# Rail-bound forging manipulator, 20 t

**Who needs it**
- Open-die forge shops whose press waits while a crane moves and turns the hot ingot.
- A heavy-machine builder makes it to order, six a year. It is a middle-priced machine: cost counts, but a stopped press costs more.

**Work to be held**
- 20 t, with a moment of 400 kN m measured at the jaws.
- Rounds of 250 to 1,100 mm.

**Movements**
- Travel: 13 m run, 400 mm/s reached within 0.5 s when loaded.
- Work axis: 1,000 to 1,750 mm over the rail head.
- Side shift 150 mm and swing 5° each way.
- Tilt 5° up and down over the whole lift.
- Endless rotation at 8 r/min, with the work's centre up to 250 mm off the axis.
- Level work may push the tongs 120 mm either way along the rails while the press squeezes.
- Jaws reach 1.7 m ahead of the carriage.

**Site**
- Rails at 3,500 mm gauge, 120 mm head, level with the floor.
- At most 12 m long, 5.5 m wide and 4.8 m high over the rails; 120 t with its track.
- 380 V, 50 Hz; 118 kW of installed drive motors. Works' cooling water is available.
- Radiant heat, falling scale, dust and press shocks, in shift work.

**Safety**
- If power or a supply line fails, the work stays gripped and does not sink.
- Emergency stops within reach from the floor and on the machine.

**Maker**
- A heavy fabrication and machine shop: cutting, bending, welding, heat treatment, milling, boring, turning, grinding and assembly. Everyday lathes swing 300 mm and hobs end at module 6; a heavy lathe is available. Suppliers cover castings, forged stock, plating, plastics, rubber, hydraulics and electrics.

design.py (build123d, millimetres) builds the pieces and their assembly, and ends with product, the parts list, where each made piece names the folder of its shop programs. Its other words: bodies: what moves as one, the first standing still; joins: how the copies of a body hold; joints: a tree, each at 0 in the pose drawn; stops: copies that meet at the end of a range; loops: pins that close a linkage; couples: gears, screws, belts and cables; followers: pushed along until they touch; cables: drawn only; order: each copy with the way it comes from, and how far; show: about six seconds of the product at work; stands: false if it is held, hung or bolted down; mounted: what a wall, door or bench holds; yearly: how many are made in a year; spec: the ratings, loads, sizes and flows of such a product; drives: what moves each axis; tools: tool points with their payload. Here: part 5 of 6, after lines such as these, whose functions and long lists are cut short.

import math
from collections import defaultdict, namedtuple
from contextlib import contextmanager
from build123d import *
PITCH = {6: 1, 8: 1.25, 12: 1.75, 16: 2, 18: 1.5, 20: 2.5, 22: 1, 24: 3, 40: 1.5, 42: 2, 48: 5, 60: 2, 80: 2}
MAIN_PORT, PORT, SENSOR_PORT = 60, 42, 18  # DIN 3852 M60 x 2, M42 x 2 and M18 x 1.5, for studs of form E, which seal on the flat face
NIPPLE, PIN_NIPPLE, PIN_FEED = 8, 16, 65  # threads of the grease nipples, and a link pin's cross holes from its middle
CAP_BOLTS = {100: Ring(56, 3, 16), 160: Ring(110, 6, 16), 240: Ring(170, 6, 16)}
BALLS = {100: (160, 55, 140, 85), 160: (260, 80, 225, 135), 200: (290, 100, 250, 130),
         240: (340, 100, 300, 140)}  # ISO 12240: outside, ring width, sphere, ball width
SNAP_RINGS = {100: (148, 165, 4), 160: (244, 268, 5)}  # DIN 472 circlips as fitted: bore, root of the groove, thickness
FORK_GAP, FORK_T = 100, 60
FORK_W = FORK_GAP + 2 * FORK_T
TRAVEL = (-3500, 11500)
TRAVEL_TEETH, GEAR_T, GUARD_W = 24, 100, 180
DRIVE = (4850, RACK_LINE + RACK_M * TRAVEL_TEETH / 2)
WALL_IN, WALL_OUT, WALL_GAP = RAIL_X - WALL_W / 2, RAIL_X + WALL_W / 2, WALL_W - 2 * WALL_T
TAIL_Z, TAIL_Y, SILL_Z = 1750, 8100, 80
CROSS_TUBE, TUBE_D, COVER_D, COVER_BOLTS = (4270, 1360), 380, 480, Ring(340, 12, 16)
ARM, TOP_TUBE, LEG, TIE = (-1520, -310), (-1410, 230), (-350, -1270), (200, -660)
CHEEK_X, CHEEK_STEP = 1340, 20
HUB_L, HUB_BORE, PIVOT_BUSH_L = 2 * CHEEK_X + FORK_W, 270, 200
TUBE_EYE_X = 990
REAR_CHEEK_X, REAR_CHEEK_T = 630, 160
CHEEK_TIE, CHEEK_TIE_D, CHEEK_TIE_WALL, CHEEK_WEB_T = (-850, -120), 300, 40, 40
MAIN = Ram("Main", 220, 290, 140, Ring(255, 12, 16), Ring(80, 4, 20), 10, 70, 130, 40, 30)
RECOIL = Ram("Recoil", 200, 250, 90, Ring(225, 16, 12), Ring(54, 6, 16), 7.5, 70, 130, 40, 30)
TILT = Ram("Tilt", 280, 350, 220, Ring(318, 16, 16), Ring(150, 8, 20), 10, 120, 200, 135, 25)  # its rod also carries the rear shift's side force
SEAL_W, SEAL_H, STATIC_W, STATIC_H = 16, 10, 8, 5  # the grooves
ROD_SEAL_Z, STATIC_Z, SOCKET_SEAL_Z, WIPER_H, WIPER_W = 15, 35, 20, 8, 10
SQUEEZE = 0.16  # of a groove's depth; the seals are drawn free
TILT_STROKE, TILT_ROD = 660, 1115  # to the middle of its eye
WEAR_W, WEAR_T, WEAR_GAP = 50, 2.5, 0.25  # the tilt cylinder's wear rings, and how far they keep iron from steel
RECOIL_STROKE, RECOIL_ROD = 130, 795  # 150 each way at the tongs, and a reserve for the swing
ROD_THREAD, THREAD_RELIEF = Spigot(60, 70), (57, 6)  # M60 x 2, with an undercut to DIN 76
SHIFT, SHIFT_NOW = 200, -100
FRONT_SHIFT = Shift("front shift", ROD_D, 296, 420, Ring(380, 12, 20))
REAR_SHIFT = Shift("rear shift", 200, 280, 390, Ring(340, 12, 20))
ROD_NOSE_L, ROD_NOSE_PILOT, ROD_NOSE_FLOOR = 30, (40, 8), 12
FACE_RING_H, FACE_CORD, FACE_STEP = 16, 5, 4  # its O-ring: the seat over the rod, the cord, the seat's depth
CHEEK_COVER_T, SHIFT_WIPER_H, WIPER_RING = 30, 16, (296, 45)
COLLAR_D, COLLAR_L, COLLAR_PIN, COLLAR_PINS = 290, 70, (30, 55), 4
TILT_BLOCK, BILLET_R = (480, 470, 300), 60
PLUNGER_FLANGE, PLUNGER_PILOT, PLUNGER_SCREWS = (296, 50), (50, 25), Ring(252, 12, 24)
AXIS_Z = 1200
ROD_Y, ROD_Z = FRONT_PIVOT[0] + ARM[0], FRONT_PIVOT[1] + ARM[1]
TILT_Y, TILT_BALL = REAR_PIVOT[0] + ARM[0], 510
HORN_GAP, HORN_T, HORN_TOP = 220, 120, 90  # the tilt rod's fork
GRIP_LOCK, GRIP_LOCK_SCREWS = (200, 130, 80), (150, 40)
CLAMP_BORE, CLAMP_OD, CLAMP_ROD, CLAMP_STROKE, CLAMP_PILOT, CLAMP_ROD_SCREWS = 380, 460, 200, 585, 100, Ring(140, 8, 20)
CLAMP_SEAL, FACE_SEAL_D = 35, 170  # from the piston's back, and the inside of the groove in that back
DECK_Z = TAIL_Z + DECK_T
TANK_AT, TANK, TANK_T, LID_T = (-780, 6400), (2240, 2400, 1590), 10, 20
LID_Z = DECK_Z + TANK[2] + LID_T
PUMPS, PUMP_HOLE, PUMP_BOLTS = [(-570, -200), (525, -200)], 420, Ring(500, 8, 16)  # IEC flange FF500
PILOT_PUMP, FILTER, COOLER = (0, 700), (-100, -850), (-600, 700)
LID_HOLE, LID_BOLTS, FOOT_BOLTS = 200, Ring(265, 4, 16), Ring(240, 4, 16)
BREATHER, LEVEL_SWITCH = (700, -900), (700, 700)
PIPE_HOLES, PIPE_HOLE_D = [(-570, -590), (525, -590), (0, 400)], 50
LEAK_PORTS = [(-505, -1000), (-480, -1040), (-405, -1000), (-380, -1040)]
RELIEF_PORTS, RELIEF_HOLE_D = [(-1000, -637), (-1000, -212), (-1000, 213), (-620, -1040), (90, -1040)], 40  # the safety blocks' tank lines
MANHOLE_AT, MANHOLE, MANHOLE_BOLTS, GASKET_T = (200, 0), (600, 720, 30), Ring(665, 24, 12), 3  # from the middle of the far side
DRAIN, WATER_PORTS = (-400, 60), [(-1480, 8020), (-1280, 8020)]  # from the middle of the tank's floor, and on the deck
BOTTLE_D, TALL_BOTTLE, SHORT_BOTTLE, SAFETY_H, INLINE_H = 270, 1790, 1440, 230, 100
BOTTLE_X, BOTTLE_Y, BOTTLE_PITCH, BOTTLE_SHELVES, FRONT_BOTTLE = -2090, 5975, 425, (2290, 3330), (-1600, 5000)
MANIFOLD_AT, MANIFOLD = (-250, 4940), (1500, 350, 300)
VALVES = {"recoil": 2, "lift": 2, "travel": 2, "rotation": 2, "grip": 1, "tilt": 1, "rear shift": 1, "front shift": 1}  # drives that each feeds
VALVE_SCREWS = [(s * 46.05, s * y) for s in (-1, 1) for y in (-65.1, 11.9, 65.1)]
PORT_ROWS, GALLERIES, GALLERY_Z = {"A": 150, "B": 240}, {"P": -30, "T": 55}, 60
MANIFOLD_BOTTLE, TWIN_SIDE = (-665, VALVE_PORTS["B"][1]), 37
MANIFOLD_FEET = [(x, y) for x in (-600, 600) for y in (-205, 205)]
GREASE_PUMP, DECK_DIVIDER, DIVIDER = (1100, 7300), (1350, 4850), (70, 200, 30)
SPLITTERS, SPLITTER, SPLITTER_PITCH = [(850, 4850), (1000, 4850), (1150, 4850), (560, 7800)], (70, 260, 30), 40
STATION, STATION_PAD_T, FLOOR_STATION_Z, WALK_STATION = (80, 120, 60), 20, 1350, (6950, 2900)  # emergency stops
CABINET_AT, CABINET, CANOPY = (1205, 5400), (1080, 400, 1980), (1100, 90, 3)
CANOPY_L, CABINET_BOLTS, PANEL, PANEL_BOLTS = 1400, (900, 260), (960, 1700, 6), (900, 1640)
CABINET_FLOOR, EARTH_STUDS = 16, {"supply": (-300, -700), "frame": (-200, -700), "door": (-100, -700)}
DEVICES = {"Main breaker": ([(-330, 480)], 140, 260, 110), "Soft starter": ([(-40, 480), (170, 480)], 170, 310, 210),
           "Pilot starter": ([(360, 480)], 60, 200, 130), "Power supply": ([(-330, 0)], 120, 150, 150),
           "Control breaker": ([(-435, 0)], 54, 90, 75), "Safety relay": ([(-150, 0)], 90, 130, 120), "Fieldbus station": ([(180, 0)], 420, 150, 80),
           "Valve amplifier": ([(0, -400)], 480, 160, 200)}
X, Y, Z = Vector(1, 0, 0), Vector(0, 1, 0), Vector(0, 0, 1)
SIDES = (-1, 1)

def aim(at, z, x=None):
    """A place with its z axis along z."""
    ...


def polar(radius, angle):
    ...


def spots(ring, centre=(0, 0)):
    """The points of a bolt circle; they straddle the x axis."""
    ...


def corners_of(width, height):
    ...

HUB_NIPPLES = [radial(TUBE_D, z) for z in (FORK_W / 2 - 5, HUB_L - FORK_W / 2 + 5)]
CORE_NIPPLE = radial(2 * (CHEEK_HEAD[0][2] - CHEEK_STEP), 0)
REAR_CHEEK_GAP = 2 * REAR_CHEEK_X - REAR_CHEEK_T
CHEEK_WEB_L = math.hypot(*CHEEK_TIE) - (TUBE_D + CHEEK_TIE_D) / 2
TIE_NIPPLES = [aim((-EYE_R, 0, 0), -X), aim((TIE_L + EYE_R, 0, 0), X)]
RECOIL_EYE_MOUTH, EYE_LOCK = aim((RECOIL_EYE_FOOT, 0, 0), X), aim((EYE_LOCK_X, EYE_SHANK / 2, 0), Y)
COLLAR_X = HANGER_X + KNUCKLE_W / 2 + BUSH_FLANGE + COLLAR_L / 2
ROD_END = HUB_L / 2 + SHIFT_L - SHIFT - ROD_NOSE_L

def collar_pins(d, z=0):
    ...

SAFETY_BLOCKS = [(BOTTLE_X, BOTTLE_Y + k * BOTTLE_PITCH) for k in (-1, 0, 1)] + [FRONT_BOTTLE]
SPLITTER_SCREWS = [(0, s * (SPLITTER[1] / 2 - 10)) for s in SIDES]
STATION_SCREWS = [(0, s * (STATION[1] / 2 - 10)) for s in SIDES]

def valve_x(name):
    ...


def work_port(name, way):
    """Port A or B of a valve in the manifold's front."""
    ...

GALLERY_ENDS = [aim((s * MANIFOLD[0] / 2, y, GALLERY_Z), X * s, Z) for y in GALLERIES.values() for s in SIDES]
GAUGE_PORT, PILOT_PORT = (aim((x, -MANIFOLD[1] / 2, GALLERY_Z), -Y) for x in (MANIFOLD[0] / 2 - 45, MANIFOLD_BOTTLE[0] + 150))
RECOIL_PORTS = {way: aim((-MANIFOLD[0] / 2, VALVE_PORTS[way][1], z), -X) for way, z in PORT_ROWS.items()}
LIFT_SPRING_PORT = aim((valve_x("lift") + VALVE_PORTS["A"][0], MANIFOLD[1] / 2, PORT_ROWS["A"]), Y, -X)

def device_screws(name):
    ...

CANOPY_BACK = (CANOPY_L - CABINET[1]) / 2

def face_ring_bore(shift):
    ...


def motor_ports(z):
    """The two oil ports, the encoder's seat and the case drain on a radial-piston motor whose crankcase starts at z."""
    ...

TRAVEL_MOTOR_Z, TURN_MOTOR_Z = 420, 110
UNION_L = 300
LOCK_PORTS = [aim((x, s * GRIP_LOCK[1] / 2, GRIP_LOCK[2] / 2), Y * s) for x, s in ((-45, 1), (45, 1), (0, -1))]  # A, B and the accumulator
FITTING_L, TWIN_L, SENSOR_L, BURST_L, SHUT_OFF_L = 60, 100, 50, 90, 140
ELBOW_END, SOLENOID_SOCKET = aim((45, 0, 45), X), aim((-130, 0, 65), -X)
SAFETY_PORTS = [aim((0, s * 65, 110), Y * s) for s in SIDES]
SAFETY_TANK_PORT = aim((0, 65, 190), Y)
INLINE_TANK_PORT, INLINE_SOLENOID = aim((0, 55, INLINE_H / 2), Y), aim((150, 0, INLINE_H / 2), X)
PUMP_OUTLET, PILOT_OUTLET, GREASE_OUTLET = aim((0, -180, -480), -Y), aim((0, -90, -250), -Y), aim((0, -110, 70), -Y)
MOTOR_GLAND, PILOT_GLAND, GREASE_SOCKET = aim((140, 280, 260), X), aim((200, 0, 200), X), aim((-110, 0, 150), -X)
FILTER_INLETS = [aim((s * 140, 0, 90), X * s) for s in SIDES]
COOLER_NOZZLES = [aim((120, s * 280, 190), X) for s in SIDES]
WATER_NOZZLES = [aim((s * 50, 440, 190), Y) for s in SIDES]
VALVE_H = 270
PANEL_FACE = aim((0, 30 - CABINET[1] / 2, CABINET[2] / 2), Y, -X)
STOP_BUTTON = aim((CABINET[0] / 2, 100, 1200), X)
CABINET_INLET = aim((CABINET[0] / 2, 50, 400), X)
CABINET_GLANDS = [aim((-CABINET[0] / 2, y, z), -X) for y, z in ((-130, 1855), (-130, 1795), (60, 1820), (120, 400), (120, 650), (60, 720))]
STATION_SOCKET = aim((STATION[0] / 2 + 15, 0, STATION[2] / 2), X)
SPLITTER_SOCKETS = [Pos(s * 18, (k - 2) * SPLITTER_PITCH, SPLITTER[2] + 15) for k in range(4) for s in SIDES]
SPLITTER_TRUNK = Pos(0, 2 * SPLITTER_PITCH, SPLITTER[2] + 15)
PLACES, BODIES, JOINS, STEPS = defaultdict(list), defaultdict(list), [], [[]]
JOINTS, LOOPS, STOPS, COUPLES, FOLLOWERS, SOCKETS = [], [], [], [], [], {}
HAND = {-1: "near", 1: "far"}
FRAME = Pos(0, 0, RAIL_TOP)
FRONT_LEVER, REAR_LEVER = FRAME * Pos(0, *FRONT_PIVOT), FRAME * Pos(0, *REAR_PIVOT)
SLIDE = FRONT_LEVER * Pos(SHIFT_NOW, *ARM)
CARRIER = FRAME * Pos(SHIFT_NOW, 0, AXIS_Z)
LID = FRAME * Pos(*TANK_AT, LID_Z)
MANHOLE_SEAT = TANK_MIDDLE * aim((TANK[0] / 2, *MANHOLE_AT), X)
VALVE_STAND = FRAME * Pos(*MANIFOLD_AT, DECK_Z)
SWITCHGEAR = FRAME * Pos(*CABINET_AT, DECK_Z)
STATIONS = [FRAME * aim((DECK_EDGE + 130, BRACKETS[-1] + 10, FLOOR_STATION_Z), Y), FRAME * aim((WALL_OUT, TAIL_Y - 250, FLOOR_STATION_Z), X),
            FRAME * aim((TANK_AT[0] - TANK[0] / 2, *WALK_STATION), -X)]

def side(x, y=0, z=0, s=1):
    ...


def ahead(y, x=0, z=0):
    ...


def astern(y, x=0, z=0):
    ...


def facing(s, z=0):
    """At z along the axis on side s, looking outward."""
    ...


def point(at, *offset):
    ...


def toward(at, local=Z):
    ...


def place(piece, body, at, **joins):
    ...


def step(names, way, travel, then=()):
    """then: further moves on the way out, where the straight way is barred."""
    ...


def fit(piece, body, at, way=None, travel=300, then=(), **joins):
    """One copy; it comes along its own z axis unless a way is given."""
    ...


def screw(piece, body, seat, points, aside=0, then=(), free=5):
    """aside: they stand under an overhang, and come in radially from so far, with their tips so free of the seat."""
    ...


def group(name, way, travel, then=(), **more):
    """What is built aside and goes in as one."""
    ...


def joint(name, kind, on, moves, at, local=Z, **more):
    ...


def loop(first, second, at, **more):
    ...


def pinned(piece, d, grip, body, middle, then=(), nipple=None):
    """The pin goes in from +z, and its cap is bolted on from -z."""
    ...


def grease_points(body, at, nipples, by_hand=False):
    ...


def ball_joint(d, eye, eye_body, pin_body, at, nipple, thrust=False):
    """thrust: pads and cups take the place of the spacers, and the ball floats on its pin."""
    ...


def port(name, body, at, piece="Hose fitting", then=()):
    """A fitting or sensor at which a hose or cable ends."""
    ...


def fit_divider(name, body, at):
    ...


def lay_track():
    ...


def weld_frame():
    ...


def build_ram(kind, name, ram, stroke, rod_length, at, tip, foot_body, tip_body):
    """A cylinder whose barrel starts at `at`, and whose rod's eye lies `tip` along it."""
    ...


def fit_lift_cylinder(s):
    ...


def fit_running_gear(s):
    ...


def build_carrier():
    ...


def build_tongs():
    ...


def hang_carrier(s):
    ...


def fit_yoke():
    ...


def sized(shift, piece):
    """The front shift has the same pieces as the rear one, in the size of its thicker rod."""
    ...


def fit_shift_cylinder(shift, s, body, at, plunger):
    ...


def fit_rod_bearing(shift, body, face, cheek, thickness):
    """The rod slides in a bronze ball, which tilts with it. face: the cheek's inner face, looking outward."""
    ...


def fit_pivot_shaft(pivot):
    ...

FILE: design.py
def fit_rear_lever():
    body, trunnions, ball = "rear lever", REAR_LEVER * side(SHIFT_NOW, *ARM), CARRIER * side(0, TILT_Y, TILT_BALL)
    reach = TILT_STROKE / 2 + TILT.piston - TILT.socket + TILT_ROD
    forward = (FRONT_LEVER.position - REAR_LEVER.position).normalized()
    joint(body, "hinge", "frame", body, REAR_LEVER, -X)
    joint("rear shift", "turn-slide", body, "tilt barrel", trunnions, range={"slide": [s * SHIFT - SHIFT_NOW for s in SIDES], "turn": [-45, 45]})
    with group(body, Vector(0, 0.15, 1).normalized(), 2400):
        hub = fit("Lever hub", body, REAR_LEVER * side(-HUB_L / 2))
        along = Vector(0, *CHEEK_TIE).normalized()
        web = fit("Cheek web", body, REAR_LEVER * aim(along * ((TUBE_D + CHEEK_WEB_L) / 2), along.cross(X)), along, weld=hub)
        brace = fit("Cheek tie", body, REAR_LEVER * side(-REAR_CHEEK_GAP / 2, *CHEEK_TIE), along, weld=web)
        cheeks = [fit("Rear cheek", body, REAR_LEVER * side(s * REAR_CHEEK_X), X * s, 1100, weld=[hub, web, brace]) for s in SIDES]
        for s, e in corners_of(2, 2):
            fit("Tie arm", body, REAR_LEVER * side(s * (CHEEK_X + e * (FORK_GAP + FORK_T) / 2)), X * s, weld=hub)
        for s, cheek in zip(SIDES, cheeks):
            fit("Pivot bush", body, REAR_LEVER * side(s * HUB_L / 2, s=s), press=hub)
            fit_rod_bearing(REAR_SHIFT, body, REAR_LEVER * side(s * (REAR_CHEEK_X - REAR_CHEEK_T / 2), *ARM, s), cheek, REAR_CHEEK_T)
        grease_points(body, REAR_LEVER * side(-HUB_L / 2), HUB_NIPPLES)
        # The plungers go in from between the cheeks, and stand back while the tilt block passes their pilots.
        plungers = [fit("Rear plunger", "tilt barrel", trunnions * facing(s, TILT_BLOCK[0] / 2), X * -s, 490 + s * SHIFT_NOW, [Y * -600]) for s in SIDES]
        with group("tilt cylinder", -Y, 600, aside={plunger: list(X * (s * 40)) for s, plunger in zip(SIDES, plungers)}):
            build_ram("Tilt", "tilt", TILT, TILT_STROKE, TILT_ROD, aim(ball.position + Z * reach, -Z, Y), reach, None, "carrier")
        for s, plunger in zip(SIDES, plungers):
            screw("Screw M24x90", "tilt barrel", trunnions * facing(s, TILT_BLOCK[0] / 2 + PLUNGER_FLANGE[1]), spots(PLUNGER_SCREWS), 250, free=2)
            fit_shift_cylinder(REAR_SHIFT, s, body, REAR_LEVER * aim((s * (REAR_CHEEK_X + REAR_CHEEK_T / 2), *ARM), X * s, Y), plunger)
            tie, back, front = f"{HAND[s]} tie rod", REAR_LEVER * side(s * CHEEK_X, *TIE, s), FRONT_LEVER * side(s * CHEEK_X, *TIE, s)
            with group(tie, -Z, 400):
                rod = fit("Tie rod", tie, at := aim(back.position, X, forward))
                ball_joint(100, rod, tie, body, back, at * TIE_NIPPLES[0])
                ball_joint(100, rod, tie, "front lever", front, at * TIE_NIPPLES[1])
            pinned("Eye pin", 100, FORK_W, body, back)
            joint(tie, "hinge", body, tie, back)
            loop(tie, "front lever", front, type="ball")
    fit_pivot_shaft(REAR_LEVER)
    pinned("Tilt pin", 100, HORN_GAP + 2 * HORN_T, "carrier", ball, [Y * -450, Z * 2500])
    loop("tilt rod", "carrier", ball, type="ball")


def fit_front_lever():
    body = "front lever"
    with group(body, Vector(0, -1, 0.3).normalized(), 3000):
        hub, cheeks = fit("Lever hub", body, FRONT_LEVER * side(-HUB_L / 2)), []
        for s in SIDES:
            inner = fit("Cheek plate", body, FRONT_LEVER * side(s * (CHEEK_X - (FORK_GAP + FORK_T) / 2)), X * s, weld=hub)
            core = fit("Cheek core", body, FRONT_LEVER * side(s * CHEEK_X), X * s, weld=inner)
            cheeks.append([inner, core, fit("Cheek plate", body, FRONT_LEVER * side(s * (CHEEK_X + (FORK_GAP + FORK_T) / 2)), X * s, weld=[hub, core])])
        top = fit("Top tube", body, FRONT_LEVER * side(FORK_W / 2 - CHEEK_X, *TOP_TUBE), Z, 500, weld=[plates[0] for plates in cheeks])
        for s, plates in zip(SIDES, cheeks):
            fit("Tube eye", body, FRONT_LEVER * ahead(TOP_TUBE[0], s * TUBE_EYE_X, TOP_TUBE[1] + TUBE_D / 2), Z, weld=top)
            fit("Pivot bush", body, FRONT_LEVER * side(s * HUB_L / 2, s=s), press=hub)
            fit_rod_bearing(FRONT_SHIFT, body, FRONT_LEVER * side(s * (CHEEK_X - FORK_W / 2), *ARM, s), plates[1], FORK_W)
            grease_points(body, FRONT_LEVER * side(s * CHEEK_X), [CORE_NIPPLE])
    fit_pivot_shaft(FRONT_LEVER)
    collars = [SLIDE * side(s * COLLAR_X) for s in SIDES]
    rings = [fit("Rod collar", "shift rod", at, -Y, 500) for at in collars]
    rod = fit("Shift rod", "shift rod", SLIDE * side(0), travel=4200)
    for s, at, ring in zip(SIDES, collars, rings):
        for seat in (at * hole for hole in collar_pins(COLLAR_D)):
            fit("Collar pin", "shift rod", seat * facing(-1), toward(seat), 60, press=[rod, ring])
        nose = fit("Rod nose", "shift rod", SLIDE * side(s * ROD_END, s=s))
        screw("Screw M16x50", "shift rod", SLIDE * side(s * (ROD_END + ROD_NOSE_FLOOR), s=s), [(0, 0)])
        fit_shift_cylinder(FRONT_SHIFT, s, body, FRONT_LEVER * aim((s * HUB_L / 2, *ARM), X * s, -Z), nose)
        for p in (LEG, TIE):
            pinned("Eye pin", 100, FORK_W, body, FRONT_LEVER * side(s * CHEEK_X, *p, s))

def fit_power_pack():
    def stand(piece, at, ring, travel, **outlets):
        fit(piece, "frame", at, travel=travel)
        screw("Bolt M16x40", "frame", at * Pos(0, 0, 20), spots(ring), 100)
        SOCKETS.update({f"{piece.lower()} {name}": ("frame", at * seat) for name, seat in outlets.items()})

    with group("manifold", Z, 500):
        block = fit("Manifold", "frame", VALVE_STAND)
        for x, y in MANIFOLD_FEET:
            fit("Manifold foot", "frame", VALVE_STAND * aim((x, y, 10), Z, X * y), Y * math.copysign(1, y), weld=block)
        port("lift spring", "frame", VALVE_STAND * LIFT_SPRING_PORT, "Elbow fitting")
    screw("Bolt M16x40", "frame", VALVE_STAND * Pos(0, 0, 20), MANIFOLD_FEET)
    for name in VALVES:
        at = VALVE_STAND * Pos(valve_x(name), 0, MANIFOLD[2])
        fit({"lift": "Lift valve", "tilt": "Tilt valve", "front shift": "Front shift valve"}.get(name, "Valve"), "frame", at)
        screw("Screw M12x60", "frame", at * Pos(0, 0, 40), VALVE_SCREWS)
        SOCKETS[f"{name} valve"] = "frame", at * Pos(0, 0, VALVE_H)
        for way in PORT_ROWS:
            seat = VALVE_STAND * work_port(name, way)
            port(f"{name} {way}1", "frame", seat, "Twin fitting" if VALVES[name] == 2 else "Hose fitting")
            if VALVES[name] == 2:
                SOCKETS.update({f"{name} {way}{k}": ("frame", seat * Pos(s * TWIN_SIDE, 0, TWIN_L)) for s, k in zip(SIDES, "21")})
    for label, seat in zip(("P1", "P2", "T1", "T2"), GALLERY_ENDS):
        port(label, "frame", VALVE_STAND * seat, "Bypass fitting" if label == "T1" else "Gallery fitting")
    port("P3", "frame", VALVE_STAND * PILOT_PORT, "Isolating valve")
    SOCKETS["isolating valve"] = "frame", VALVE_STAND * PILOT_PORT * SOLENOID_SOCKET
    port("recoil spring", "frame", VALVE_STAND * RECOIL_PORTS["A"], "Isolating valve")
    SOCKETS["spring valve A"] = "frame", VALVE_STAND * RECOIL_PORTS["A"] * SOLENOID_SOCKET
    fit("Port plug", "frame", VALVE_STAND * RECOIL_PORTS["B"], travel=80)
    port("pressure", "frame", VALVE_STAND * GAUGE_PORT, "Pressure sensor")
    fit("Inline safety block", "frame", at := VALVE_STAND * Pos(*MANIFOLD_BOTTLE, MANIFOLD[2]))
    port("bottle 5 T", "frame", at * INLINE_TANK_PORT, "Leak fitting")
    SOCKETS["spring valve B"] = "frame", at * INLINE_SOLENOID
    fit("Short accumulator", "frame", VALVE_STAND * Pos(*MANIFOLD_BOTTLE, MANIFOLD[2] + INLINE_H), travel=1500)
    fittings = [("Elbow fitting", "Port plug"), ("Elbow fitting", "Hose fitting"), ("Hose fitting", "Hose fitting"), ("Hose fitting", "Port plug")]
    for k, p in enumerate(SAFETY_BLOCKS):
        at = FRAME * Pos(*p, DECK_Z) * Rot(0, 0, 90 * (p == FRONT_BOTTLE))
        with group(f"safety block {k + 1}", *(((Z - X).normalized(), 900) if p == FRONT_BOTTLE else (Z, 100, [X * -380, Z * 2500]))):
            fit("Safety block", "frame", at)
            for label, seat, piece in zip("AB", SAFETY_PORTS, fittings[k]):
                port(f"bottle {k + 1} {label}", "frame", at * seat, piece)
            port(f"bottle {k + 1} T", "frame", at * SAFETY_TANK_PORT, "Leak fitting")
        screw("Bolt M16x40", "frame", at * Pos(0, 0, 20), spots(FOOT_BOLTS))
        fit("Short accumulator" if p == FRONT_BOTTLE else "Tall accumulator", "frame", at * Pos(0, 0, SAFETY_H), travel=1500)
    step([place("Pipe grommet", "frame", LID * Pos(*p), press="Tank lid-1") for p in PIPE_HOLES], Z, 50)
    for k, p in enumerate(PUMPS, 1):
        fit("Pump", "frame", LID * Pos(*p), travel=1800)
        fit("Pump motor", "frame", LID * Pos(*p, 20))
        screw("Bolt M16x60", "frame", LID * Pos(*p, 40), spots(PUMP_BOLTS), 150)
        SOCKETS.update({f"pump {k}": ("frame", LID * Pos(*p) * PUMP_OUTLET), f"motor {k}": ("frame", LID * Pos(*p, 20) * MOTOR_GLAND)})
    stand("Pilot pump", LID * Pos(*PILOT_PUMP), LID_BOLTS, 1800, outlet=PILOT_OUTLET, motor=PILOT_GLAND)
    stand("Return filter", LID * Pos(*FILTER), LID_BOLTS, 1400, near=FILTER_INLETS[0], far=FILTER_INLETS[1])
    stand("Oil cooler", LID * Pos(*COOLER), FOOT_BOLTS, 300, outlet=COOLER_NOZZLES[0], inlet=COOLER_NOZZLES[1], cold=WATER_NOZZLES[0], warm=WATER_NOZZLES[1])
    for name, p in zip(("cold", "warm"), WATER_PORTS):
        port(f"{name} water", "frame", FRAME * Pos(*p, DECK_Z))
    stand("Grease pump", FRAME * Pos(*GREASE_PUMP, DECK_Z), FOOT_BOLTS, 300, outlet=GREASE_OUTLET, motor=GREASE_SOCKET)
    fit_divider("deck", "frame", FRAME * Pos(*DECK_DIVIDER, DECK_Z))
    fit("Breather", "frame", LID * Pos(*BREATHER))
    fit("Level switch", "frame", LID * Pos(*LEVEL_SWITCH), travel=900)
    SOCKETS["level"] = "frame", LID * Pos(*LEVEL_SWITCH, 90)
    for k, p in enumerate(LEAK_PORTS):
        port(f"leak {k}", "frame", LID * Pos(*p), "Leak fitting")
    for k, p in enumerate(RELIEF_PORTS, 1):
        port(f"relief {k}", "frame", LID * Pos(*p), "Leak fitting")
    gasket = MANHOLE_SEAT * Pos(0, 0, MANHOLE[2])  # the pumps' pipes are joined through the manhole before it is shut
    fit("Manhole gasket", "frame", gasket)
    fit("Manhole cover", "frame", gasket * Pos(0, 0, GASKET_T - 0.5))
    screw("Bolt M12x35", "frame", gasket * Pos(0, 0, GASKET_T - 0.5 + TANK_T), spots(MANHOLE_BOLTS))
    for k, pad in enumerate(STATIONS, 1):
        fit("Stop station", "frame", at := pad * Pos(0, 0, STATION_PAD_T))
        screw("Screw M6x16", "frame", at * Pos(0, 0, 5), STATION_SCREWS)
        SOCKETS[f"stop {k}"] = "frame", at * STATION_SOCKET
    for k, p in enumerate(SPLITTERS, 1):
        at = FRAME * Pos(*p, DECK_Z)
        fit("Splitter box", "frame", at)
        screw("Screw M6x40", "frame", at * Pos(0, 0, SPLITTER[2]), SPLITTER_SCREWS)
        SOCKETS.update({f"box {k}.{j}": ("frame", at * seat) for j, seat in enumerate([SPLITTER_TRUNK, *SPLITTER_SOCKETS])})


def fit_cabinet():
    face = SWITCHGEAR * PANEL_FACE * Pos(0, 0, PANEL[2])
    with group("cabinet", Z, 300, [X * -100, Z * 1900]):
        fit("Cabinet", "frame", SWITCHGEAR)
        for piece, nut, seat, depth in (("Stop button", "Button nut", STOP_BUTTON, 45), ("Supply socket", "Socket nut", CABINET_INLET, 40)):
            fit(piece, "frame", SWITCHGEAR * seat, travel=100)
            fit(nut, "frame", SWITCHGEAR * seat * facing(-1, 2), travel=100, then=[Y * 400])
            SOCKETS[piece.lower()] = "frame", SWITCHGEAR * seat * facing(-1, depth)
        for seat in CABINET_GLANDS:
            fit("Cable gland", "frame", SWITCHGEAR * seat, travel=60)
            fit("Gland nut", "frame", SWITCHGEAR * seat * facing(-1, 2), travel=30, then=[Y * 400])
    screw("Bolt M16x35", "frame", SWITCHGEAR * Pos(0, 0, CABINET_FLOOR), corners_of(*CABINET_BOLTS))
    with group("mounting plate", Y, 500):
        fit("Mounting plate", "frame", SWITCHGEAR * PANEL_FACE)
        screw("Bolt M12x20", "frame", face, EARTH_STUDS.values())
        step([place("Earth nut", "frame", SWITCHGEAR * PANEL_FACE * Pos(*p) * facing(-1)) for p in EARTH_STUDS.values()], -Y, 30)
    screw("Bolt M12x20", "frame", face, corners_of(*PANEL_BOLTS))
    for name, (places, *_) in DEVICES.items():
        step([place(name, "frame", face * Pos(*p)) for p in places], Y, 500)
        screw("Screw M6x12", "frame", face * Pos(0, 0, 5), device_screws(name))
    fit("Cabinet door", "frame", SWITCHGEAR * astern(CABINET[1] / 2, 0, CABINET[2] / 2))
    roof = SWITCHGEAR * Pos(0, 0, CABINET[2] + CANOPY[2])
    fit("Canopy", "frame", roof * Pos(0, CANOPY_BACK))
    screw("Bolt M12x20", "frame", roof, corners_of(*CABINET_BOLTS))


def build_machine():
    joint("travel", "slide", "track", "frame", FRAME, Y, range=list(TRAVEL), lifts_off=True)
    joint("front lever", "hinge", "frame", "front lever", FRONT_LEVER, -X)
    joint("front shift", "slide", "front lever", "shift rod", SLIDE, X, range=[s * SHIFT - SHIFT_NOW for s in SIDES])
    STOPS.extend({"joint": "travel", "at": end, "between": ["Buffer dog-1", f"Buffer ram-{k}"]} for k, end in enumerate(TRAVEL, 1))
    lay_track()
    with group("carriage", Z, 1000):
        weld_frame()
        for s in SIDES:
            fit_lift_cylinder(s)
            fit_running_gear(s)
    with group("carrier", Z, 4000):
        build_carrier()
        fit_yoke()
        for s in SIDES:
            hang_carrier(s)
        build_tongs()
    fit_rear_lever()
    fit_front_lever()
    fit_power_pack()
    fit_cabinet()


build_machine()


# ---------------------------------------------------------------- hoses and cables

CABLES = []
HOSE, PIPE, GREASE_HOSE, LEAK_LINE = (36, "black rubber"), (36, "zinc steel"), (24, "black rubber"), (20, "grey plastic")
GREASE_LINE, RELIEF_PIPE = (8, "black rubber"), (16, "zinc steel")
MAINS, MOTOR_CABLE, POWER_CORD, TRUNK, LEAD_WIRE = (36, "black rubber"), (28, "black rubber"), (14, "black rubber"), (12, "grey plastic"), (6, "grey plastic")


def line(kind, start, end, *corners, bend=10, straight=None):
    """From socket to socket, which it leaves straight, round corners (x, y, z) on the frame or (x, y, z, body); bend: in diameters.
    straight: how far it runs from its start to the first corner, where room is short."""
    (d, finish), (first, a), (last, b) = kind, SOCKETS[start], SOCKETS[end]
    lead = 5 * d + 30
    way = [(first, a.position), (first, a.position + toward(a) * (straight or lead)), *[((*c, "frame")[3], Vector(c[:3]) + FRAME.position) for c in corners],
           (last, b.position + toward(b) * lead), (last, b.position)]
    way = [way[0], *[q for p, q, r in zip(way, way[1:], way[2:]) if (q[1] - p[1]).get_angle(r[1] - q[1]) > 1], way[-1]]
    points = [(first, a.position, toward(a))]
    for k, ((_, before), (body, here), (_, after)) in enumerate(zip(way, way[1:], way[2:])):
        come, go = here - before, after - here
        room = min(come.length * (0.9 if k == 0 else 0.48), go.length * (0.9 if k == len(way) - 3 else 0.48))
        reach = min(room, bend * d * math.tan(math.radians(come.get_angle(go) / 2)))
        points += [(body, here + run.normalized() * (reach * s), run.normalized()) for s, run in zip(SIDES, (come, go))]
    points.append((last, b.position, -toward(b)))
    CABLES.append({"d": d, "finish": finish, "through": [[body, list(at), list(run)] for body, at, run in points]})


def spot(socket):
    return SOCKETS[socket][1].position - FRAME.position


def drop(kind, start, end, z, *corners):
    """Down between the deck and the cross tube; the manifold's upper row of ports keeps to the front."""
    (x, _, top), upper = spot(start), start[-2] == "B"
    y = 4520 if upper else 4590
    line(kind, start, end, *[(x, 4370, top)] * upper, (x, y, 1300), (x, y, z), *corners)


def lay_hoses():
    for s, row in zip(SIDES, "21"):
        hand = HAND[s]
        for k, p in enumerate("AB"):
            sag, low = 350 + 50 * k, 525 - 225 * s - 50 * k
            drop(HOSE, f"travel {p}{row}", f"{hand} travel {p}", low, (-420 + 110 * k if s < 0 else -150, spot(f"{hand} travel {p}").Y, low))
            z = 965 + 45 * s + 45 * k
            drop(HOSE, f"lift {p}{row}", f"{hand} lift {p}", z, (spot(f"lift {p}{row}").X, 4220, z), (s * CHEEK_X, 4220, z), *[(s * CHEEK_X, 3200, 1400)] * k)
            drop(HOSE, f"rotation {p}{row}", f"{hand} rotation {p}", sag, (spot(f"rotation {p}{row}").X, 4250, sag),
                 (spot(f"{hand} rotation {p}").X, 3930, sag, "carrier"))
            x, z = spot(f"{hand} recoil {p}").X + s * (25 + 45 * k), 460 + 160 * k
            drop(HOSE, f"recoil {p}{row}", f"{hand} recoil {p}", z, (x, 3900, z, "carrier"), (x, 3500, 950, "carrier"), (x, 2100, 970 - 60 * k, "carrier"))
    for s, p in zip(SIDES, "AB"):
        drop(HOSE, f"grip {p}1", f"grip {p}", 280 + 25 * s, (*tuple(spot(f"grip {p}"))[:2], 280 + 25 * s, "carrier"))
        y = 4470 + 25 * s
        line(HOSE, f"rear shift {p}1", f"rear shift {p}", (spot(f"rear shift {p}1").X, y, 2350), (s * 750, y, 2350), (s * 750, 3700, 2300, "rear lever"))
        x = s * (WALL_IN - 30)
        line(HOSE, f"front shift {p}1", f"front shift {p}", (spot(f"front shift {p}1").X, 4200, 1780 + 30 * s), (x, 4200, 1750), (x, 3400, 2350), (x, 2300, 2350),
             (x, 1600, 2200, "front lever"), (x, 900, 1880, "front lever"))
    # The tilt hoses have slack for lift, tilt, recoil and shift together: one bows out over the rear lever, one hangs under it
    line(HOSE, "tilt A1", "tilt A", (spot("tilt A1").X, 4495, 3200), (1150, 4250, 3200, "rear lever"), (1150, 3550, 3150, "rear lever"))
    line(HOSE, "tilt B1", "tilt B", (800, 4150, 2080), (800, 3600, 1800, "rear lever"), (SHIFT_NOW, 3400, 2200, "tilt barrel"))
    over, down = LID_Z + 260, TANK_AT[1] - TANK[1] / 2 - 60
    (x1, y), (x2, _), (x3, y3) = [(TANK_AT[0] + x, TANK_AT[1] + y) for x, y in PIPE_HOLES]
    line(PIPE, "pump 1", "P1", (x1, y, over), (x1, down, over), (-1270, spot("P1").Y, 2500), bend=6)
    line(PIPE, "pump 2", "P2", (x2, y, over), (x2, down, over), (x2, down, 2750), (770, spot("P2").Y, 2750), bend=6)
    line(PIPE, "pilot pump outlet", "bottle 3 B", (x3, y3, 3750), (-1150, 6630, 3750), (-1960, 6735, 3750))
    for start, end, straight in (("bottle 3 A", "bottle 2 B", 80), ("bottle 4 A", "recoil spring", 130)):
        (body, a), (_, b) = SOCKETS[start], SOCKETS[end]
        CABLES.append({"d": PIPE[0], "finish": PIPE[1], "through": [[body, point(at), list(toward(a))] for at in (a, b * Pos(0, 0, straight), b)]})
    lane = TANK_AT[0] - TANK[0] / 2 - 23
    across = lane - spot("bottle 1 A").X
    line(PIPE, "bottle 1 A", "lift spring", (lane, 5100, 1920), (-1500, 5100, 1920), (-1200, spot("lift spring").Y, 1920), bend=3.2, straight=across)
    line(PIPE, "bottle 2 A", "P3", (lane, 5450, 2000), (lane, 4750, 2000), (-1300, 4415, 1830), straight=across)
    for k, motor in enumerate(("near travel", "far travel", "near rotation", "far rotation")):  # each motor's case drains into the tank by a line of its own
        (x, y, z), (top_x, top_y, _), lane = spot(f"{motor} leak"), spot(f"leak {k}"), -1190 + 25 * k
        forward, back = 4000 + 30 * k, 5080 - 30 * k
        low = [(x, forward, 780, "carrier"), (lane, forward, 780), (lane, 4560, 780)] if "rotation" in motor else \
              [(x * 0.7, y, z), (x * 0.7, back, z + 100), (x * 0.7, back, 1400), (lane, back, 1400), (lane, 4560, 1400)]
        line(LEAK_LINE, f"{motor} leak", f"leak {k}", *low, (lane, 4560, 2150), (lane, down, 2150), (top_x, down, 2600), (top_x, down, LID_Z + 410),
             (top_x, top_y, LID_Z + 410), bend=4)
    line(PIPE, "T1", "return filter near", (-1230, spot("T1").Y, spot("return filter near").Z))
    line(PIPE, "T2", "oil cooler inlet", (770, spot("T2").Y, 2900), (480, down, 3100), (480, 6900, 3100), (480, 7380, 3570))
    line(PIPE, "oil cooler outlet", "return filter far", (-800, 6400, 3470), (-700, 5900, 3470))
    for name in ("cold", "warm"):  # the works' water comes to the deck from below
        line(HOSE, f"{name} water", f"oil cooler {name}")
    for k, low in enumerate(([], [], [], [(-1835, down + 30, 2200), (-1400, down + 30, 2200)], [(-915, down + 30, 2350), (-690, down + 30, 2350)]), 1):
        top, riser = spot(f"relief {k}") + Z * 110, low[-1][:2] if low else (BOTTLE_X, spot(f"relief {k}").Y)
        line(RELIEF_PIPE, f"bottle {k} T", f"relief {k}", *low, (*riser, top.Z), bend=4, straight=None if low else top.Y - spot(f"bottle {k} T").Y)


def lay_grease_lines():
    def run(start, end, *corners, body="frame"):
        line(GREASE_LINE, start, end, *[(*corner, body) for corner in corners])

    wall, under = WALL_IN - 10, TAIL_Z - 20
    run("grease pump outlet", "deck divider 0", (590, 6700, 1790), (590, 5100, 1790), (DECK_DIVIDER[0], 5100, 1790), (DECK_DIVIDER[0], 5020, 1890))
    line(GREASE_HOSE, "deck divider 1", "near recoil rod grease 1", (1300, 4490, 1970), (1300, 4490, 1145), (20 - WALL_IN, 4400, 1145),
         (20 - WALL_IN, 3400, 650), (80 - WALL_IN, 1100, 460), (-1150, 520, 680, "near recoil rod"))
    run("deck divider 2", "rear lever grease 1", (1400, 4570, 1890), (1400, 4570, under), (1400, 4700, under), (-wall, 4700, under), (-wall, 4500, under),
        (-wall, 4500, 3000), (-CHEEK_X, 4700, 2950))
    run("deck divider 3", "carrier divider 0", (1220, 4700, 1890), (1220, 4540, 1890), (1220, 4540, 520), (-900, 4050, 520, "carrier"), (-900, 3900, 1500, "carrier"),
        (-850, 3250, 1600, "carrier"), (-850, 2900, 1600, "carrier"), (-500, 2000, 1510, "carrier"), (-500, 1550, 1510, "carrier"))
    run("deck divider 4", "front lever grease 2", (wall, 4830, 2480), (wall, 2600, 2480), (CHEEK_X, 2450, 2350))
    run("deck divider 5", "front lever grease 1", (1265, 4830, 1930), (1265, 4570, 1930), (1265, 4570, under - 15), (1265, 4680, under - 15), (-wall + 15, 4680, under - 15),
        (-wall, 4450, under - 15), (-wall, 4450, 2480), (-wall, 2600, 2480), (-CHEEK_X, 2450, 2350))
    run("deck divider 6", "rear lever grease 2", (CHEEK_X, 4870, 3000), (CHEEK_X, 4680, 3000))
    # On the carrier the lines lie along the housing; those to its tail pass a hole in the outrigger
    ways = {
        "near hanger grease 1": [(-520, 1400, 1200), (-520, 850, 1000), (-700, 800, 850)],
        "front bearing": [(-480, 1400, 1400), (-480, 620, 1450), (-380, 600, 1650)],
        "guide link grease 1": [(-450, 1300, 1500), (-350, 1250, 1850)],
        "far hanger grease 1": [(SHIFT_NOW, 1420, 1650), (290, 1350, 1450), (320, 850, 1000), (500, 800, 850)],
        "tilt rod grease 1": [(-560, 1480, 1540), (-478, 1560, 1505), (-478, 2000, 1505), (-350, 2300, 1780)],
        "rear bearing": [(-495, 1550, 1485), (-495, 2000, 1485), (-540, 2400, AXIS_Z)],
    }
    for k, (end, corners) in enumerate(ways.items(), 1):
        run(f"carrier divider {k}", end, *corners, body="carrier")


def lay_leads():
    for k, name in enumerate(VALVES, 1):
        x, y, _ = spot(f"box 1.{k}")
        line(LEAD_WIRE, f"box 1.{k}", f"{name} valve", (x, y, 2430 + 8 * k), (spot(f"{name} valve").X, y, 2430 + 8 * k))
    inner, under = WALL_IN - 80, TAIL_Z - 60
    ways = {
        "2.1": ("pressure", (600, 4620, 1900)),
        "2.2": ("near travel encoder", (1000, 4500, 1875), (1000, 4500, under), (-400, 4850, under), (-400, *DRIVE)),
        "2.3": ("near limit", (985, 4500, 1900), (985, 4500, under + 15), (-inner, 5200, under + 15), (-inner, 5200, 600)),
        "2.4": ("far limit", (1030, 4500, 1900), (1030, 4500, under), (inner, 5200, under), (inner, 5200, 600)),
        "2.5": ("near lift sensor", (960, 4500, 1920), (960, 4050, 1620), (-inner, 4050, 1620), (-inner, 3300, 1000)),
        "2.6": ("spring valve A", (1018, 4740, 2590), (-1065, 4740, 2590)),
        "2.7": ("spring valve B", (982, 4755, 2610), (-735, 4755, 2610), (-735, 4830, 2120)),
        "3.1": ("near rotation encoder", (1100, 4500, 1875), (1100, 4500, 560), (-775, 3880, 560, "carrier"), (-775, 3880, AXIS_Z, "carrier")),
        "3.2": ("near recoil sensor", (1170, 4500, 1875), (1170, 4500, 540), (-940, 3990, 540, "carrier"), (-960, 3500, 940, "carrier"), (-960, 1900, 970, "carrier")),
        "3.3": ("tilt sensor", (1060, 4810, 1960), (1060, 4810, 2520), (150, 4550, 2700), (150, 4550, 3260), (1150, 4250, 3260, "rear lever"),
                (1150, 3550, 3260, "rear lever"), (SHIFT_NOW, 3000, 3300, "tilt barrel")),
        "3.4": ("far rear shift sensor", (1170, 4600, 2560), (1170, 3700, 2450, "rear lever"), (1250, 3000, 2530, "rear lever")),
        "3.5": ("grip pressure", (1130, 4560, 2000), (1130, 3950, 1750), (SHIFT_NOW, 3850, 1650, "carrier"), (SHIFT_NOW, 3800, AXIS_Z, "carrier")),
        "3.6": ("far front shift sensor", (WALL_IN - 20, 4800, 2400), (WALL_IN - 20, 2300, 2400), (WALL_IN - 20, 1600, 2260, "front lever"),
                (WALL_IN - 20, ROD_Y + 160, ROD_Z, "front lever"), (2080, ROD_Y + 160, ROD_Z, "front lever")),
        "4.1": ("stop 1", (470, 7720, 1900), (470, TAIL_Y + 30, 1900), (470, TAIL_Y + 30, 1500), (-2200, TAIL_Y + 30, 1500)),
        "4.2": ("stop 2", (650, 7720, 1900), (650, TAIL_Y + 30, 1900), (650, TAIL_Y + 30, 1500), (WALL_OUT + 50, TAIL_Y + 30, 1500)),
        "4.3": ("stop 3", (spot("box 4.3").X, spot("box 4.3").Y, 1940), (400, 7640, 1940), (-1950, 7640, 1920), (-1950, 7100, 1920), (-1950, 7100, 2800)),
    }
    for socket, (sensor, *corners) in ways.items():
        line(LEAD_WIRE, f"box {socket}", sensor, *corners)


def terminal(device, end, across=0, copy=0):
    """On the upper (1) or lower (-1) face of a device."""
    places, _, height, _ = DEVICES[device]
    x, z = places[copy]
    SOCKETS[device, end, across, copy] = "frame", SWITCHGEAR * PANEL_FACE * aim((x + across, z + end * height / 2, 40), Y * end)
    return device, end, across, copy


def wire_cabinet():
    def front(kind, socket, y):
        return spot(socket).X, y, spot(socket).Z + socket[1] * (5 * kind[0] + 30)

    def enter(kind, start, socket, gland, shift, *corners):
        x, y, z = (SWITCHGEAR * CABINET_GLANDS[gland] * Pos(*shift)).position - FRAME.position
        line(kind, start, socket, *corners, (x - 170 - 2 * shift[0], y, z), (spot(socket).X, y, z), front(kind, socket, y))

    feeds = [(MOTOR_CABLE, terminal("Main breaker", -1, 50 - 35 * k), terminal("Soft starter", -1, 0, k)) for k in (0, 1)]
    feeds += [(POWER_CORD, terminal("Main breaker", -1, -20), terminal("Pilot starter", -1)), (POWER_CORD, terminal("Main breaker", -1, -55), terminal("Control breaker", -1, -15)),
              (TRUNK, terminal("Power supply", -1), terminal("Safety relay", -1, -10)), (TRUNK, terminal("Power supply", -1, -40), terminal("Fieldbus station", -1, -180)),
              (TRUNK, terminal("Safety relay", -1, 10), terminal("Valve amplifier", 1, -20)), (LEAD_WIRE, terminal("Fieldbus station", -1, -100), terminal("Valve amplifier", 1, 150)),
              (LEAD_WIRE, terminal("Safety relay", 1, 15), terminal("Pilot starter", -1, 20))]
    feeds += [(LEAD_WIRE, terminal("Safety relay", 1, 10 * k - 5), terminal("Soft starter", -1, 60, k)) for k in (0, 1)]
    switched = [terminal("Safety relay", 1, 35), *(terminal("Soft starter", -1, 75, k) for k in (0, 1)), terminal("Pilot starter", -1, -20)]
    feeds += [(LEAD_WIRE, terminal("Fieldbus station", 1, 30 * k - 190), end) for k, end in enumerate(switched)]
    for k, (kind, start, end) in enumerate(feeds):
        y = CABINET_AT[1] + (100 + 40 * k if kind == MOTOR_CABLE else 80 - 13 * k)
        line(kind, start, end, front(kind, start, y), front(kind, end, y))
    line(POWER_CORD, terminal("Control breaker", 1), terminal("Power supply", 1, 20))
    line(LEAD_WIRE, terminal("Safety relay", -1, 42), terminal("Fieldbus station", -1, -200))
    line(LEAD_WIRE, "stop button", relay := terminal("Safety relay", 1, -15), front(LEAD_WIRE, relay, 5500))
    line(MAINS, "supply socket", main := terminal("Main breaker", 1), (1680, 5570, 2700), (1680, 5570, front(MAINS, main, 0)[2]))
    SOCKETS["bus"] = "frame", SOCKETS["supply socket"][1] * Pos(30, 0)
    line(LEAD_WIRE, "bus", station := terminal("Fieldbus station", -1, -140), (1400, 5520, 2400), front(LEAD_WIRE, station, 5520))
    SOCKETS["desk stop"] = "frame", SOCKETS["supply socket"][1] * Pos(0, 30)
    line(LEAD_WIRE, "desk stop", relay := terminal("Safety relay", -1, 35), (1320, 5560, 2140), front(LEAD_WIRE, relay, 5560))
    earthed = {"supply": SOCKETS["supply socket"][1] * Pos(0, -30), "frame": SWITCHGEAR * Pos(*corners_of(*CABINET_BOLTS)[1], CABINET_FLOOR + 10),
               "door": SWITCHGEAR * ahead(CABINET[1] / 2 + 18, -450, 290)}
    for name, at in earthed.items():
        SOCKETS["earth", name] = "frame", at
        SOCKETS["stud", name] = "frame", SWITCHGEAR * PANEL_FACE * Pos(*EARTH_STUDS[name], PANEL[2] + 7.5)
        line((6 if name == "door" else 16, "green plastic"), ("earth", name), ("stud", name))
    enter(POWER_CORD, "pilot pump motor", terminal("Pilot starter", 1), 2, (-5, 0), (400, 6900, 3500))
    enter(LEAD_WIRE, "level", terminal("Fieldbus station", 1, 120), 2, (8, 0), (430, 6950, 3450))
    enter(POWER_CORD, "grease pump motor", terminal("Fieldbus station", -1, 180), 4, (0, 0), (495, 7000, 1920))
    enter(LEAD_WIRE, "box 4.0", terminal("Safety relay", -1, -35), 5, (5, 0), (430, 7880, 1875), (430, 5465, 1875))
    enter(LEAD_WIRE, "isolating valve", terminal("Safety relay", -1, 23), 5, (-5, 0), (-960, 4700, 2560), (505, 4700, 2560))
    for k, socket in enumerate([terminal("Valve amplifier", 1, 220), terminal("Fieldbus station", -1, 0), terminal("Fieldbus station", -1, 60)]):
        x, y, _ = spot(f"box {k + 1}.0")
        enter(TRUNK, f"box {k + 1}.0", socket, 3, tuple(polar(7.5, 120 * k)), (x, 5130 + 15 * k, 1900), (495, 5130 + 15 * k, 1900 + 30 * k))
    for k, corners in enumerate(([(-600, 6680, 3660), (330, 6680, 3660)], [(280, 6480, 3660)])):
        x, y, z = (SWITCHGEAR * CABINET_GLANDS[k]).position - FRAME.position
        line(MOTOR_CABLE, f"motor {k + 1}", terminal("Soft starter", 1, 0, k), *corners, (corners[-1][0], y, z), (x + 100, y, z))


lay_hoses()
lay_grease_lines()
lay_leads()
wire_cabinet()

# ---------------------------------------------------------------- parts list

S235, S355, C45, CRMO = "mild steel S235", "structural steel S355", "steel C45", "alloy steel 42CrMo4"
GREEN, YELLOW, GREY, CREAM = "#66753a paint", "#d9a01e paint", "#7d8286 paint", "#d8cfb4 paint"
BLACK, DARK, DRAB, OXIDE = "#26272a paint", "#45443a paint", "#6a6250 paint", "#75594a paint"
MADE = {
    (S355, GREEN): "Wall plate, Tail plate, Rail sweeper, Front ring, Top rim, Deck rim, "
                   "Tail rim, Sill rim, Window liner, Pivot boss, Lifting eye, Cross beam, Cross tube, Tube cover, Axle boss, "
                   "Lift lug, Bogie side, Bogie ear, Bogie nose, Bogie back, Pinion guard, Switch bracket, Lever hub, Top tube, Cheek plate, "
                   "Cheek core, Rear cheek, Tie arm, Tie rod, Cylinder eye, Lift barrel, Tilt barrel, Recoil barrel, Main bottom, Recoil bottom, "
                   "Tilt block, Knuckle plate, Knuckle ear, Yoke tube, Yoke rib, Guide arm, Rear block, Housing tube, Housing neck, Outrigger, "
                   "King saddle, Case front, Case rim, Case cover, Bogie boss, Splice plate, Tube eye, Tilt bottom, Gland ring, "
                   "Tail sweeper, Cheek tie, Cheek web, Recoil eye",
    (S235, GREEN): "Deck, Deck bracket, Stair stay, Tank floor, Tank end, Tank side, Tank baffle, Tank lid, "
                   "Manhole side, Manhole ring, Manhole cover, Stay bar, Side skirt, Front skirt",
    (S235, YELLOW): "Stringer, Tread, Handrail, Railing post, Stair strut, Kick plate, Guard rail, Station pad, Rear kick plate, Guard rail end",
    (S235, GREY): "Tank rail, Bottle shelf, Short stay, Long stay, Guard bar, Shelf gusset, Tank stanchion",
    (S235, CREAM): "Canopy, Mounting plate",
    (S355, GREY): "Manifold, Manifold foot",
    (S355, DARK): "Sole plate, Rack, End stop, Buffer dog, Switch cam, Hanger, Hanger head, Cheek cover, Front cheek cover, Wiper ring",
    (S355, DRAB): "Front block, Front cover, Guide hub, Hub lug",
    (S355, OXIDE): "Shift barrel, Shift flange, Shift end, Front shift barrel, Front shift flange, Front shift end",
    (S355, "steel"): "Bearing retainer, Distance ring, Clamp barrel, Clamp cap, Crosshead lug, Feed tube, Feed pipe, Feed tube end, Feed pipe end, Rod nose, "
                     "Bogie wheel sleeve, Rear wheel sleeve, Small spacer, Large spacer, Jaw shim, Thrust ring, Cheek spacer, Front cheek spacer",
    (C45, GREEN): "Small cap",
    (C45, DARK): "Large cap, Shaft cap",
    (CRMO, DARK): "Rod collar",
    (C45, "steel"): "Bogie wheel flange, Rear wheel flange",
    (C45, "chrome"): "Lift rod, Recoil rod",
    (CRMO, "chrome"): "Rear plunger, Clamp rod, Tilt rod, Shift rod",
    (CRMO, "steel"): "Eye pin, Bogie pin, Bogie axle, Rear axle, Hanger pin, Crosshead pin, Pivot shaft, Guide shaft, Bogie wheel, Rear wheel, "
                     "Stub, King pin, Tong bush, Travel pinion, Gear wheel, Gear pinion, Tilt pin, Tilt spacer, Seal sleeve, Trunnion, Tail axle, "
                     "Spindle tail",
    (CRMO, "blackened steel"): "Tail pin, Jaw pin, Tong pin",
    (CRMO, BLACK): "Spindle, Tong link, Tong head, Tong lever, Jaw",
    ("ductile iron", "cast iron"): "Main piston, Recoil piston, Main gland, Recoil gland, Clamp piston, Clamp gland, Tilt piston, Tilt gland",
    ("phosphor bronze", "bronze"): "Pivot bush, Slide bush, Bogie bush, Lever bush, Pin bush, Link bush, Guide bush, Backing ring, "
                                   "Front backing ring, Yoke bush, Thrust pad",
}


def thread(d, at, length, male=False):
    """A thread that runs from a place against its z axis."""
    return {"male": male, "d": d, "pitch": PITCH[d], "from": point(at), "to": point(at, 0, 0, -length)}


def bought(name, kg, finish="steel", *threads, material="steel"):
    return {"bought": name, "finish": finish, "material": material, "grams": kg * 1000} | ({"threads": list(threads)} if threads else {})


def motor_threads(crankcase):
    return [thread(d, at, length) for at, (d, length) in zip(motor_ports(crankcase), ((PORT, 26), (PORT, 26), (SENSOR_PORT, 20), (SENSOR_PORT, 20)))]


def rod_seal(d, height, width):
    return d + 2 * height, d - 2 * SQUEEZE * height, width


def bore_seal(d, height, width):
    return d - 2 * height, d + 2 * SQUEEZE * height, width


SEALS = {"Clamp rod seal": rod_seal(CLAMP_ROD, SEAL_H, SEAL_W)}
WIPERS = {"Clamp wiper": (CLAMP_ROD, WIPER_H)} | {f"{ram.family} wiper": (ram.rod, WIPER_H) for ram in (MAIN, RECOIL, TILT)}
WEAR_RINGS = {"Gland wear ring": TILT.rod, "Piston wear ring": TILT.bore - 2 * WEAR_T}
for shift in (FRONT_SHIFT, REAR_SHIFT):
    SEALS[sized(shift, "Plunger seal")], WIPERS[sized(shift, "Plunger wiper")] = rod_seal(shift.rod, SEAL_H, SEAL_W), (shift.rod, SHIFT_WIPER_H)
for family, bore in (MAIN[:2], RECOIL[:2], TILT[:2], ("Clamp", CLAMP_BORE)):
    SEALS |= {f"{family} piston seal": bore_seal(bore, SEAL_H, SEAL_W), f"{family} gland seal": bore_seal(bore, STATIC_H, STATIC_W)}
for ram in (MAIN, RECOIL, TILT):
    SEALS |= {f"{ram.family} rod seal": rod_seal(ram.rod, ram.seal_h, SEAL_W), f"{ram.family} socket seal": rod_seal(ram.rod, STATIC_H, STATIC_W)}

PORT_STUD, SENSOR_STUD = thread(PORT, Pos(), 20, True), thread(SENSOR_PORT, Pos(), 14, True)
TRAVEL_UNIT = "radial-piston hydraulic motor 2000 cm3 with planetary gearbox 5:1 and spring brake"
TURN_UNIT = "radial-piston hydraulic motor 3150 cm3 with balance valve and spring brake"
BUFFER_UNIT = "hydraulic crane buffer, stroke 200, 25 kJ"
VALVE_UNIT = "proportional valve NG25, piloted and drained internally, with load-holding and relief cartridges, 24 V 50 W"
SAFETY_UNIT = "accumulator safety block DN32 with shut-off, relief and dump valve"
UNION_UNIT, CABINET_UNIT = "rotary union, two passages DN25, 25 MPa", "steel enclosure 1080 x 400 x 1980, IP55, with door"

PIECES = {name: {"folder": name.lower().replace(" ", "_"), "material": material, "finish": finish}
          for (material, finish), names in MADE.items() for name in names.split(", ")}
# Bolts are class 10.9 and socket screws 12.9. All threads get threadlocker, and the gear case's faces and through threads get sealant.
PIECES |= {name: {"bought": name.replace("Bolt", "ISO4017").replace("Screw", "ISO4762"), "finish": "blackened steel"}
           for name in PLACES if name.startswith(("Bolt", "Screw"))}
PIECES |= {name: {"bought": f"hydraulic {name.lower()} {min(a, b):.0f} x {max(a, b):.0f} x {width}", "material": "rubber FKM", "finish": "black rubber"}
           for name, (a, b, width) in SEALS.items()}
PIECES |= {name: {"bought": f"rod wiper in a steel case {rod} x {rod + 2 * height} x {WIPER_W}", "material": "rubber FKM", "finish": "black rubber"}
           for name, (rod, height) in WIPERS.items()}
for name, unit, inner_kg, outer_kg in (("Wheel", "24120, sealed", 3.2, 2.2), ("Front", "239/600 W33", 130, 85), ("Rear", "24080 W33", 125, 80)):
    PIECES |= {f"{name} bearing {ring}": bought(f"spherical roller bearing {unit}", kg) for ring, kg in (("inner", inner_kg), ("outer", outer_kg))}
for d, ball_kg, seat_kg in ((100, 3.4, 2.7), (160, 15, 10)):
    PIECES |= {f"{part} {d}": bought(f"spherical plain bearing GE{d}-FO", kg) for part, kg in (("Ball", ball_kg), ("Ball seat", seat_kg))}
    PIECES[f"Circlip {d}"] = {"bought": f"circlip DIN 472 {BALLS[d][0]} x {SNAP_RINGS[d][2]}", "material": "spring steel", "finish": "blackened steel"}
for shift, ball_kg, seat_kg in ((FRONT_SHIFT, 23, 19), (REAR_SHIFT, 14, 15)):
    unit = f"spherical plain bearing {shift.rod} x {BALLS[shift.rod][0]} x {BALLS[shift.rod][3]} with self-lubricating bronze ball"
    PIECES |= {sized(shift, "Rod bearing seat"): bought(unit, seat_kg), sized(shift, "Rod bearing ball"): bought(unit, ball_kg, "bronze", material="phosphor bronze"),
               sized(shift, "Face ring"): {"bought": f"ORING {face_ring_bore(shift)}x{FACE_CORD}", "material": "rubber FKM", "finish": "black rubber"}}
PIECES |= {name: {"bought": f"slit wear ring of fabric and resin {bore:g} x {bore + 2 * WEAR_T:g} x {WEAR_W}", "material": "phenolic laminate", "finish": "brown plastic"}
           for name, bore in WEAR_RINGS.items()}
PIECES["Recoil rod"]["threads"] = [thread(ROD_THREAD.d, Pos(0, 0, RECOIL_ROD + ROD_THREAD.length), ROD_THREAD.length - THREAD_RELIEF[1], True)]

PIECES["Recoil eye"]["threads"] = [thread(ROD_THREAD.d, RECOIL_EYE_MOUTH, ROD_THREAD.length)]
PIECES |= {
    "Screw M48x180": bought("socket cap screw M48 x 180, class 10.9", 3.9, "blackened steel", thread(48, Pos(0, 0, -70), 110, True)),
    "Screw M24x90": bought("socket cap screw M24 x 90, class 12.9", 0.44, "blackened steel", thread(24, Pos(0, 0, -30), 60, True)),
    "Feed pipe ring": {"bought": "ORING 27x2", "material": "rubber FKM", "finish": "black rubber"},
    "Feed tube ring": {"bought": "ORING 62x2", "material": "rubber FKM", "finish": "black rubber"},
    "Earth nut": {"bought": "ISO4032 M12", "finish": "zinc steel"},
    "Set screw": {"bought": "ISO4026 M12x30", "finish": "blackened steel"},
    "Grease nipple": bought("grease nipple DIN 71412 M8", 0.006, "zinc steel", thread(NIPPLE, Pos(), 6, True)),
    "Pin nipple": bought("button-head grease nipple M16", 0.04, "zinc steel", thread(PIN_NIPPLE, Pos(), 12, True)),
    "Grease fitting": bought("grease line fitting with stud M8", 0.02, "zinc steel", thread(NIPPLE, Pos(), 6, True)),
    "Grease elbow": bought("swivel elbow for a grease line with stud M16", 0.1, "zinc steel", thread(PIN_NIPPLE, Pos(), 12, True)),
    "Grease divider": bought("progressive grease divider with six outlets and fittings", 3, "zinc steel"),
    "Grease plug": bought("screw plug M42 x 2 with button-head grease nipple", 0.3, "zinc steel", thread(PORT, Pos(), 16, True)),
    "Port plug": bought("screw plug DIN 3852-E M42 x 2", 0.3, "zinc steel", thread(PORT, Pos(), 16, True)),
    "Dowel 25x100": bought("hardened dowel pin 25 m6 x 100", 0.38),
    "Collar pin": bought("hardened pull dowel ISO 8735 {} m6 x {}".format(*COLLAR_PIN), 0.29),
    "Stop pin": bought("heavy spring pin ISO 8752 40 x 200", 1.2),
    "Rail": bought("crane rail QU120, welded to 20.8 m", 2450),
    "Rail clip": bought("weld-on crane rail clip", 2, DARK),
    "Buffer": bought(BUFFER_UNIT, 19, DARK),
    "Buffer ram": bought(BUFFER_UNIT, 9, "chrome"),
    "Travel motor": bought(TRAVEL_UNIT, 480, GREEN, *motor_threads(TRAVEL_MOTOR_Z)),
    "Travel motor shaft": bought(TRAVEL_UNIT, 80, "steel", *[thread(16, Pos(p + Z * GEAR_T), 26) for p in spots(CAP_BOLTS[160])]),
    "Turn motor": bought(TURN_UNIT, 350, GREEN, *motor_threads(TURN_MOTOR_Z)),
    "Turn motor shaft": bought(TURN_UNIT, 36, "steel", *[thread(16, Pos(p + Z * GEAR_T), 26) for p in spots(CAP_BOLTS[100])]),
    "Union rotor": bought(UNION_UNIT, 22),
    "Union housing": bought(UNION_UNIT, 52, GREY, *[thread(12, Pos(*p, UNION_L), 24) for p in corners_of(*GRIP_LOCK_SCREWS)]),
    "Union mount": {"bought": "rubber mount 30 x 44 x 36 with steel sleeve for M16", "material": "rubber NBR", "finish": "black rubber"},
    "Union seal": {"bought": "shaft lip seal 110 x 150 x 15", "material": "rubber FKM", "finish": "black rubber"},
    "Grip lock": bought("flange-on twin pilot-operated check valve DN25 with relief cartridge", 14, GREY, *[thread(PORT, at, 26) for at in LOCK_PORTS],
                        thread(SENSOR_PORT, Pos(0, 0, GRIP_LOCK[2]), 20)),
    "Grip accumulator": bought("diaphragm accumulator 3.5 l, 25 MPa", 12, GREY, PORT_STUD),
    "Hose fitting": bought("hose fitting DN25 with stud DIN 3852-E M42 x 2", 0.6, "zinc steel", PORT_STUD),
    "Gallery fitting": bought("hose fitting DN25 with stud DIN 3852-E M60 x 2", 1, "zinc steel", thread(MAIN_PORT, Pos(), 20, True)),
    "Twin fitting": bought("swivel branch fitting for two hoses DN25, with stud DIN 3852-E M42 x 2", 2, "zinc steel", PORT_STUD),
    "Elbow fitting": bought("swivel elbow DN25 with stud DIN 3852-E M42 x 2", 1, "zinc steel", PORT_STUD),
    "Leak fitting": bought("hose fitting DN12 with stud DIN 3852-E M18 x 1.5", 0.15, "zinc steel", SENSOR_STUD),
    "Bypass fitting": bought("check valve DN25, opens at 0.3 MPa, with stud DIN 3852-E M60 x 2", 1, "zinc steel", thread(MAIN_PORT, Pos(), 20, True)),
    "Burst valve": bought("hose-burst valve DN25 with overload relief and stud DIN 3852-E M42 x 2", 1.3, "zinc steel", PORT_STUD),
    "Isolating valve": bought("solenoid seat valve DN25, shut without current, 24 V 30 W, with swivel stud DIN 3852-E M42 x 2", 5, GREY, PORT_STUD),
    "Manhole gasket": {"bought": "flat gasket 600 x 720 x 3", "material": "rubber NBR", "finish": "black rubber"},
    "Lip seal": {"bought": "shaft lip seal 640 x 690 x 25", "material": "rubber FKM", "finish": "black rubber"},
    "Clamp face seal": {"bought": f"hydraulic face seal {FACE_SEAL_D} x {FACE_SEAL_D + 2 * STATIC_W} x {(1 + SQUEEZE) * STATIC_H:g}",
                        "material": "rubber FKM", "finish": "black rubber"},
    "Pipe grommet": {"bought": "pipe grommet 36 x 50", "material": "rubber FKM", "finish": "black rubber"},
    "Drain valve": bought("weld-on drain cock DN25", 3, GREY),
    "Vent plug": bought("gearbox vent plug M18 x 1.5", 0.04, "brass", SENSOR_STUD, material="brass"),
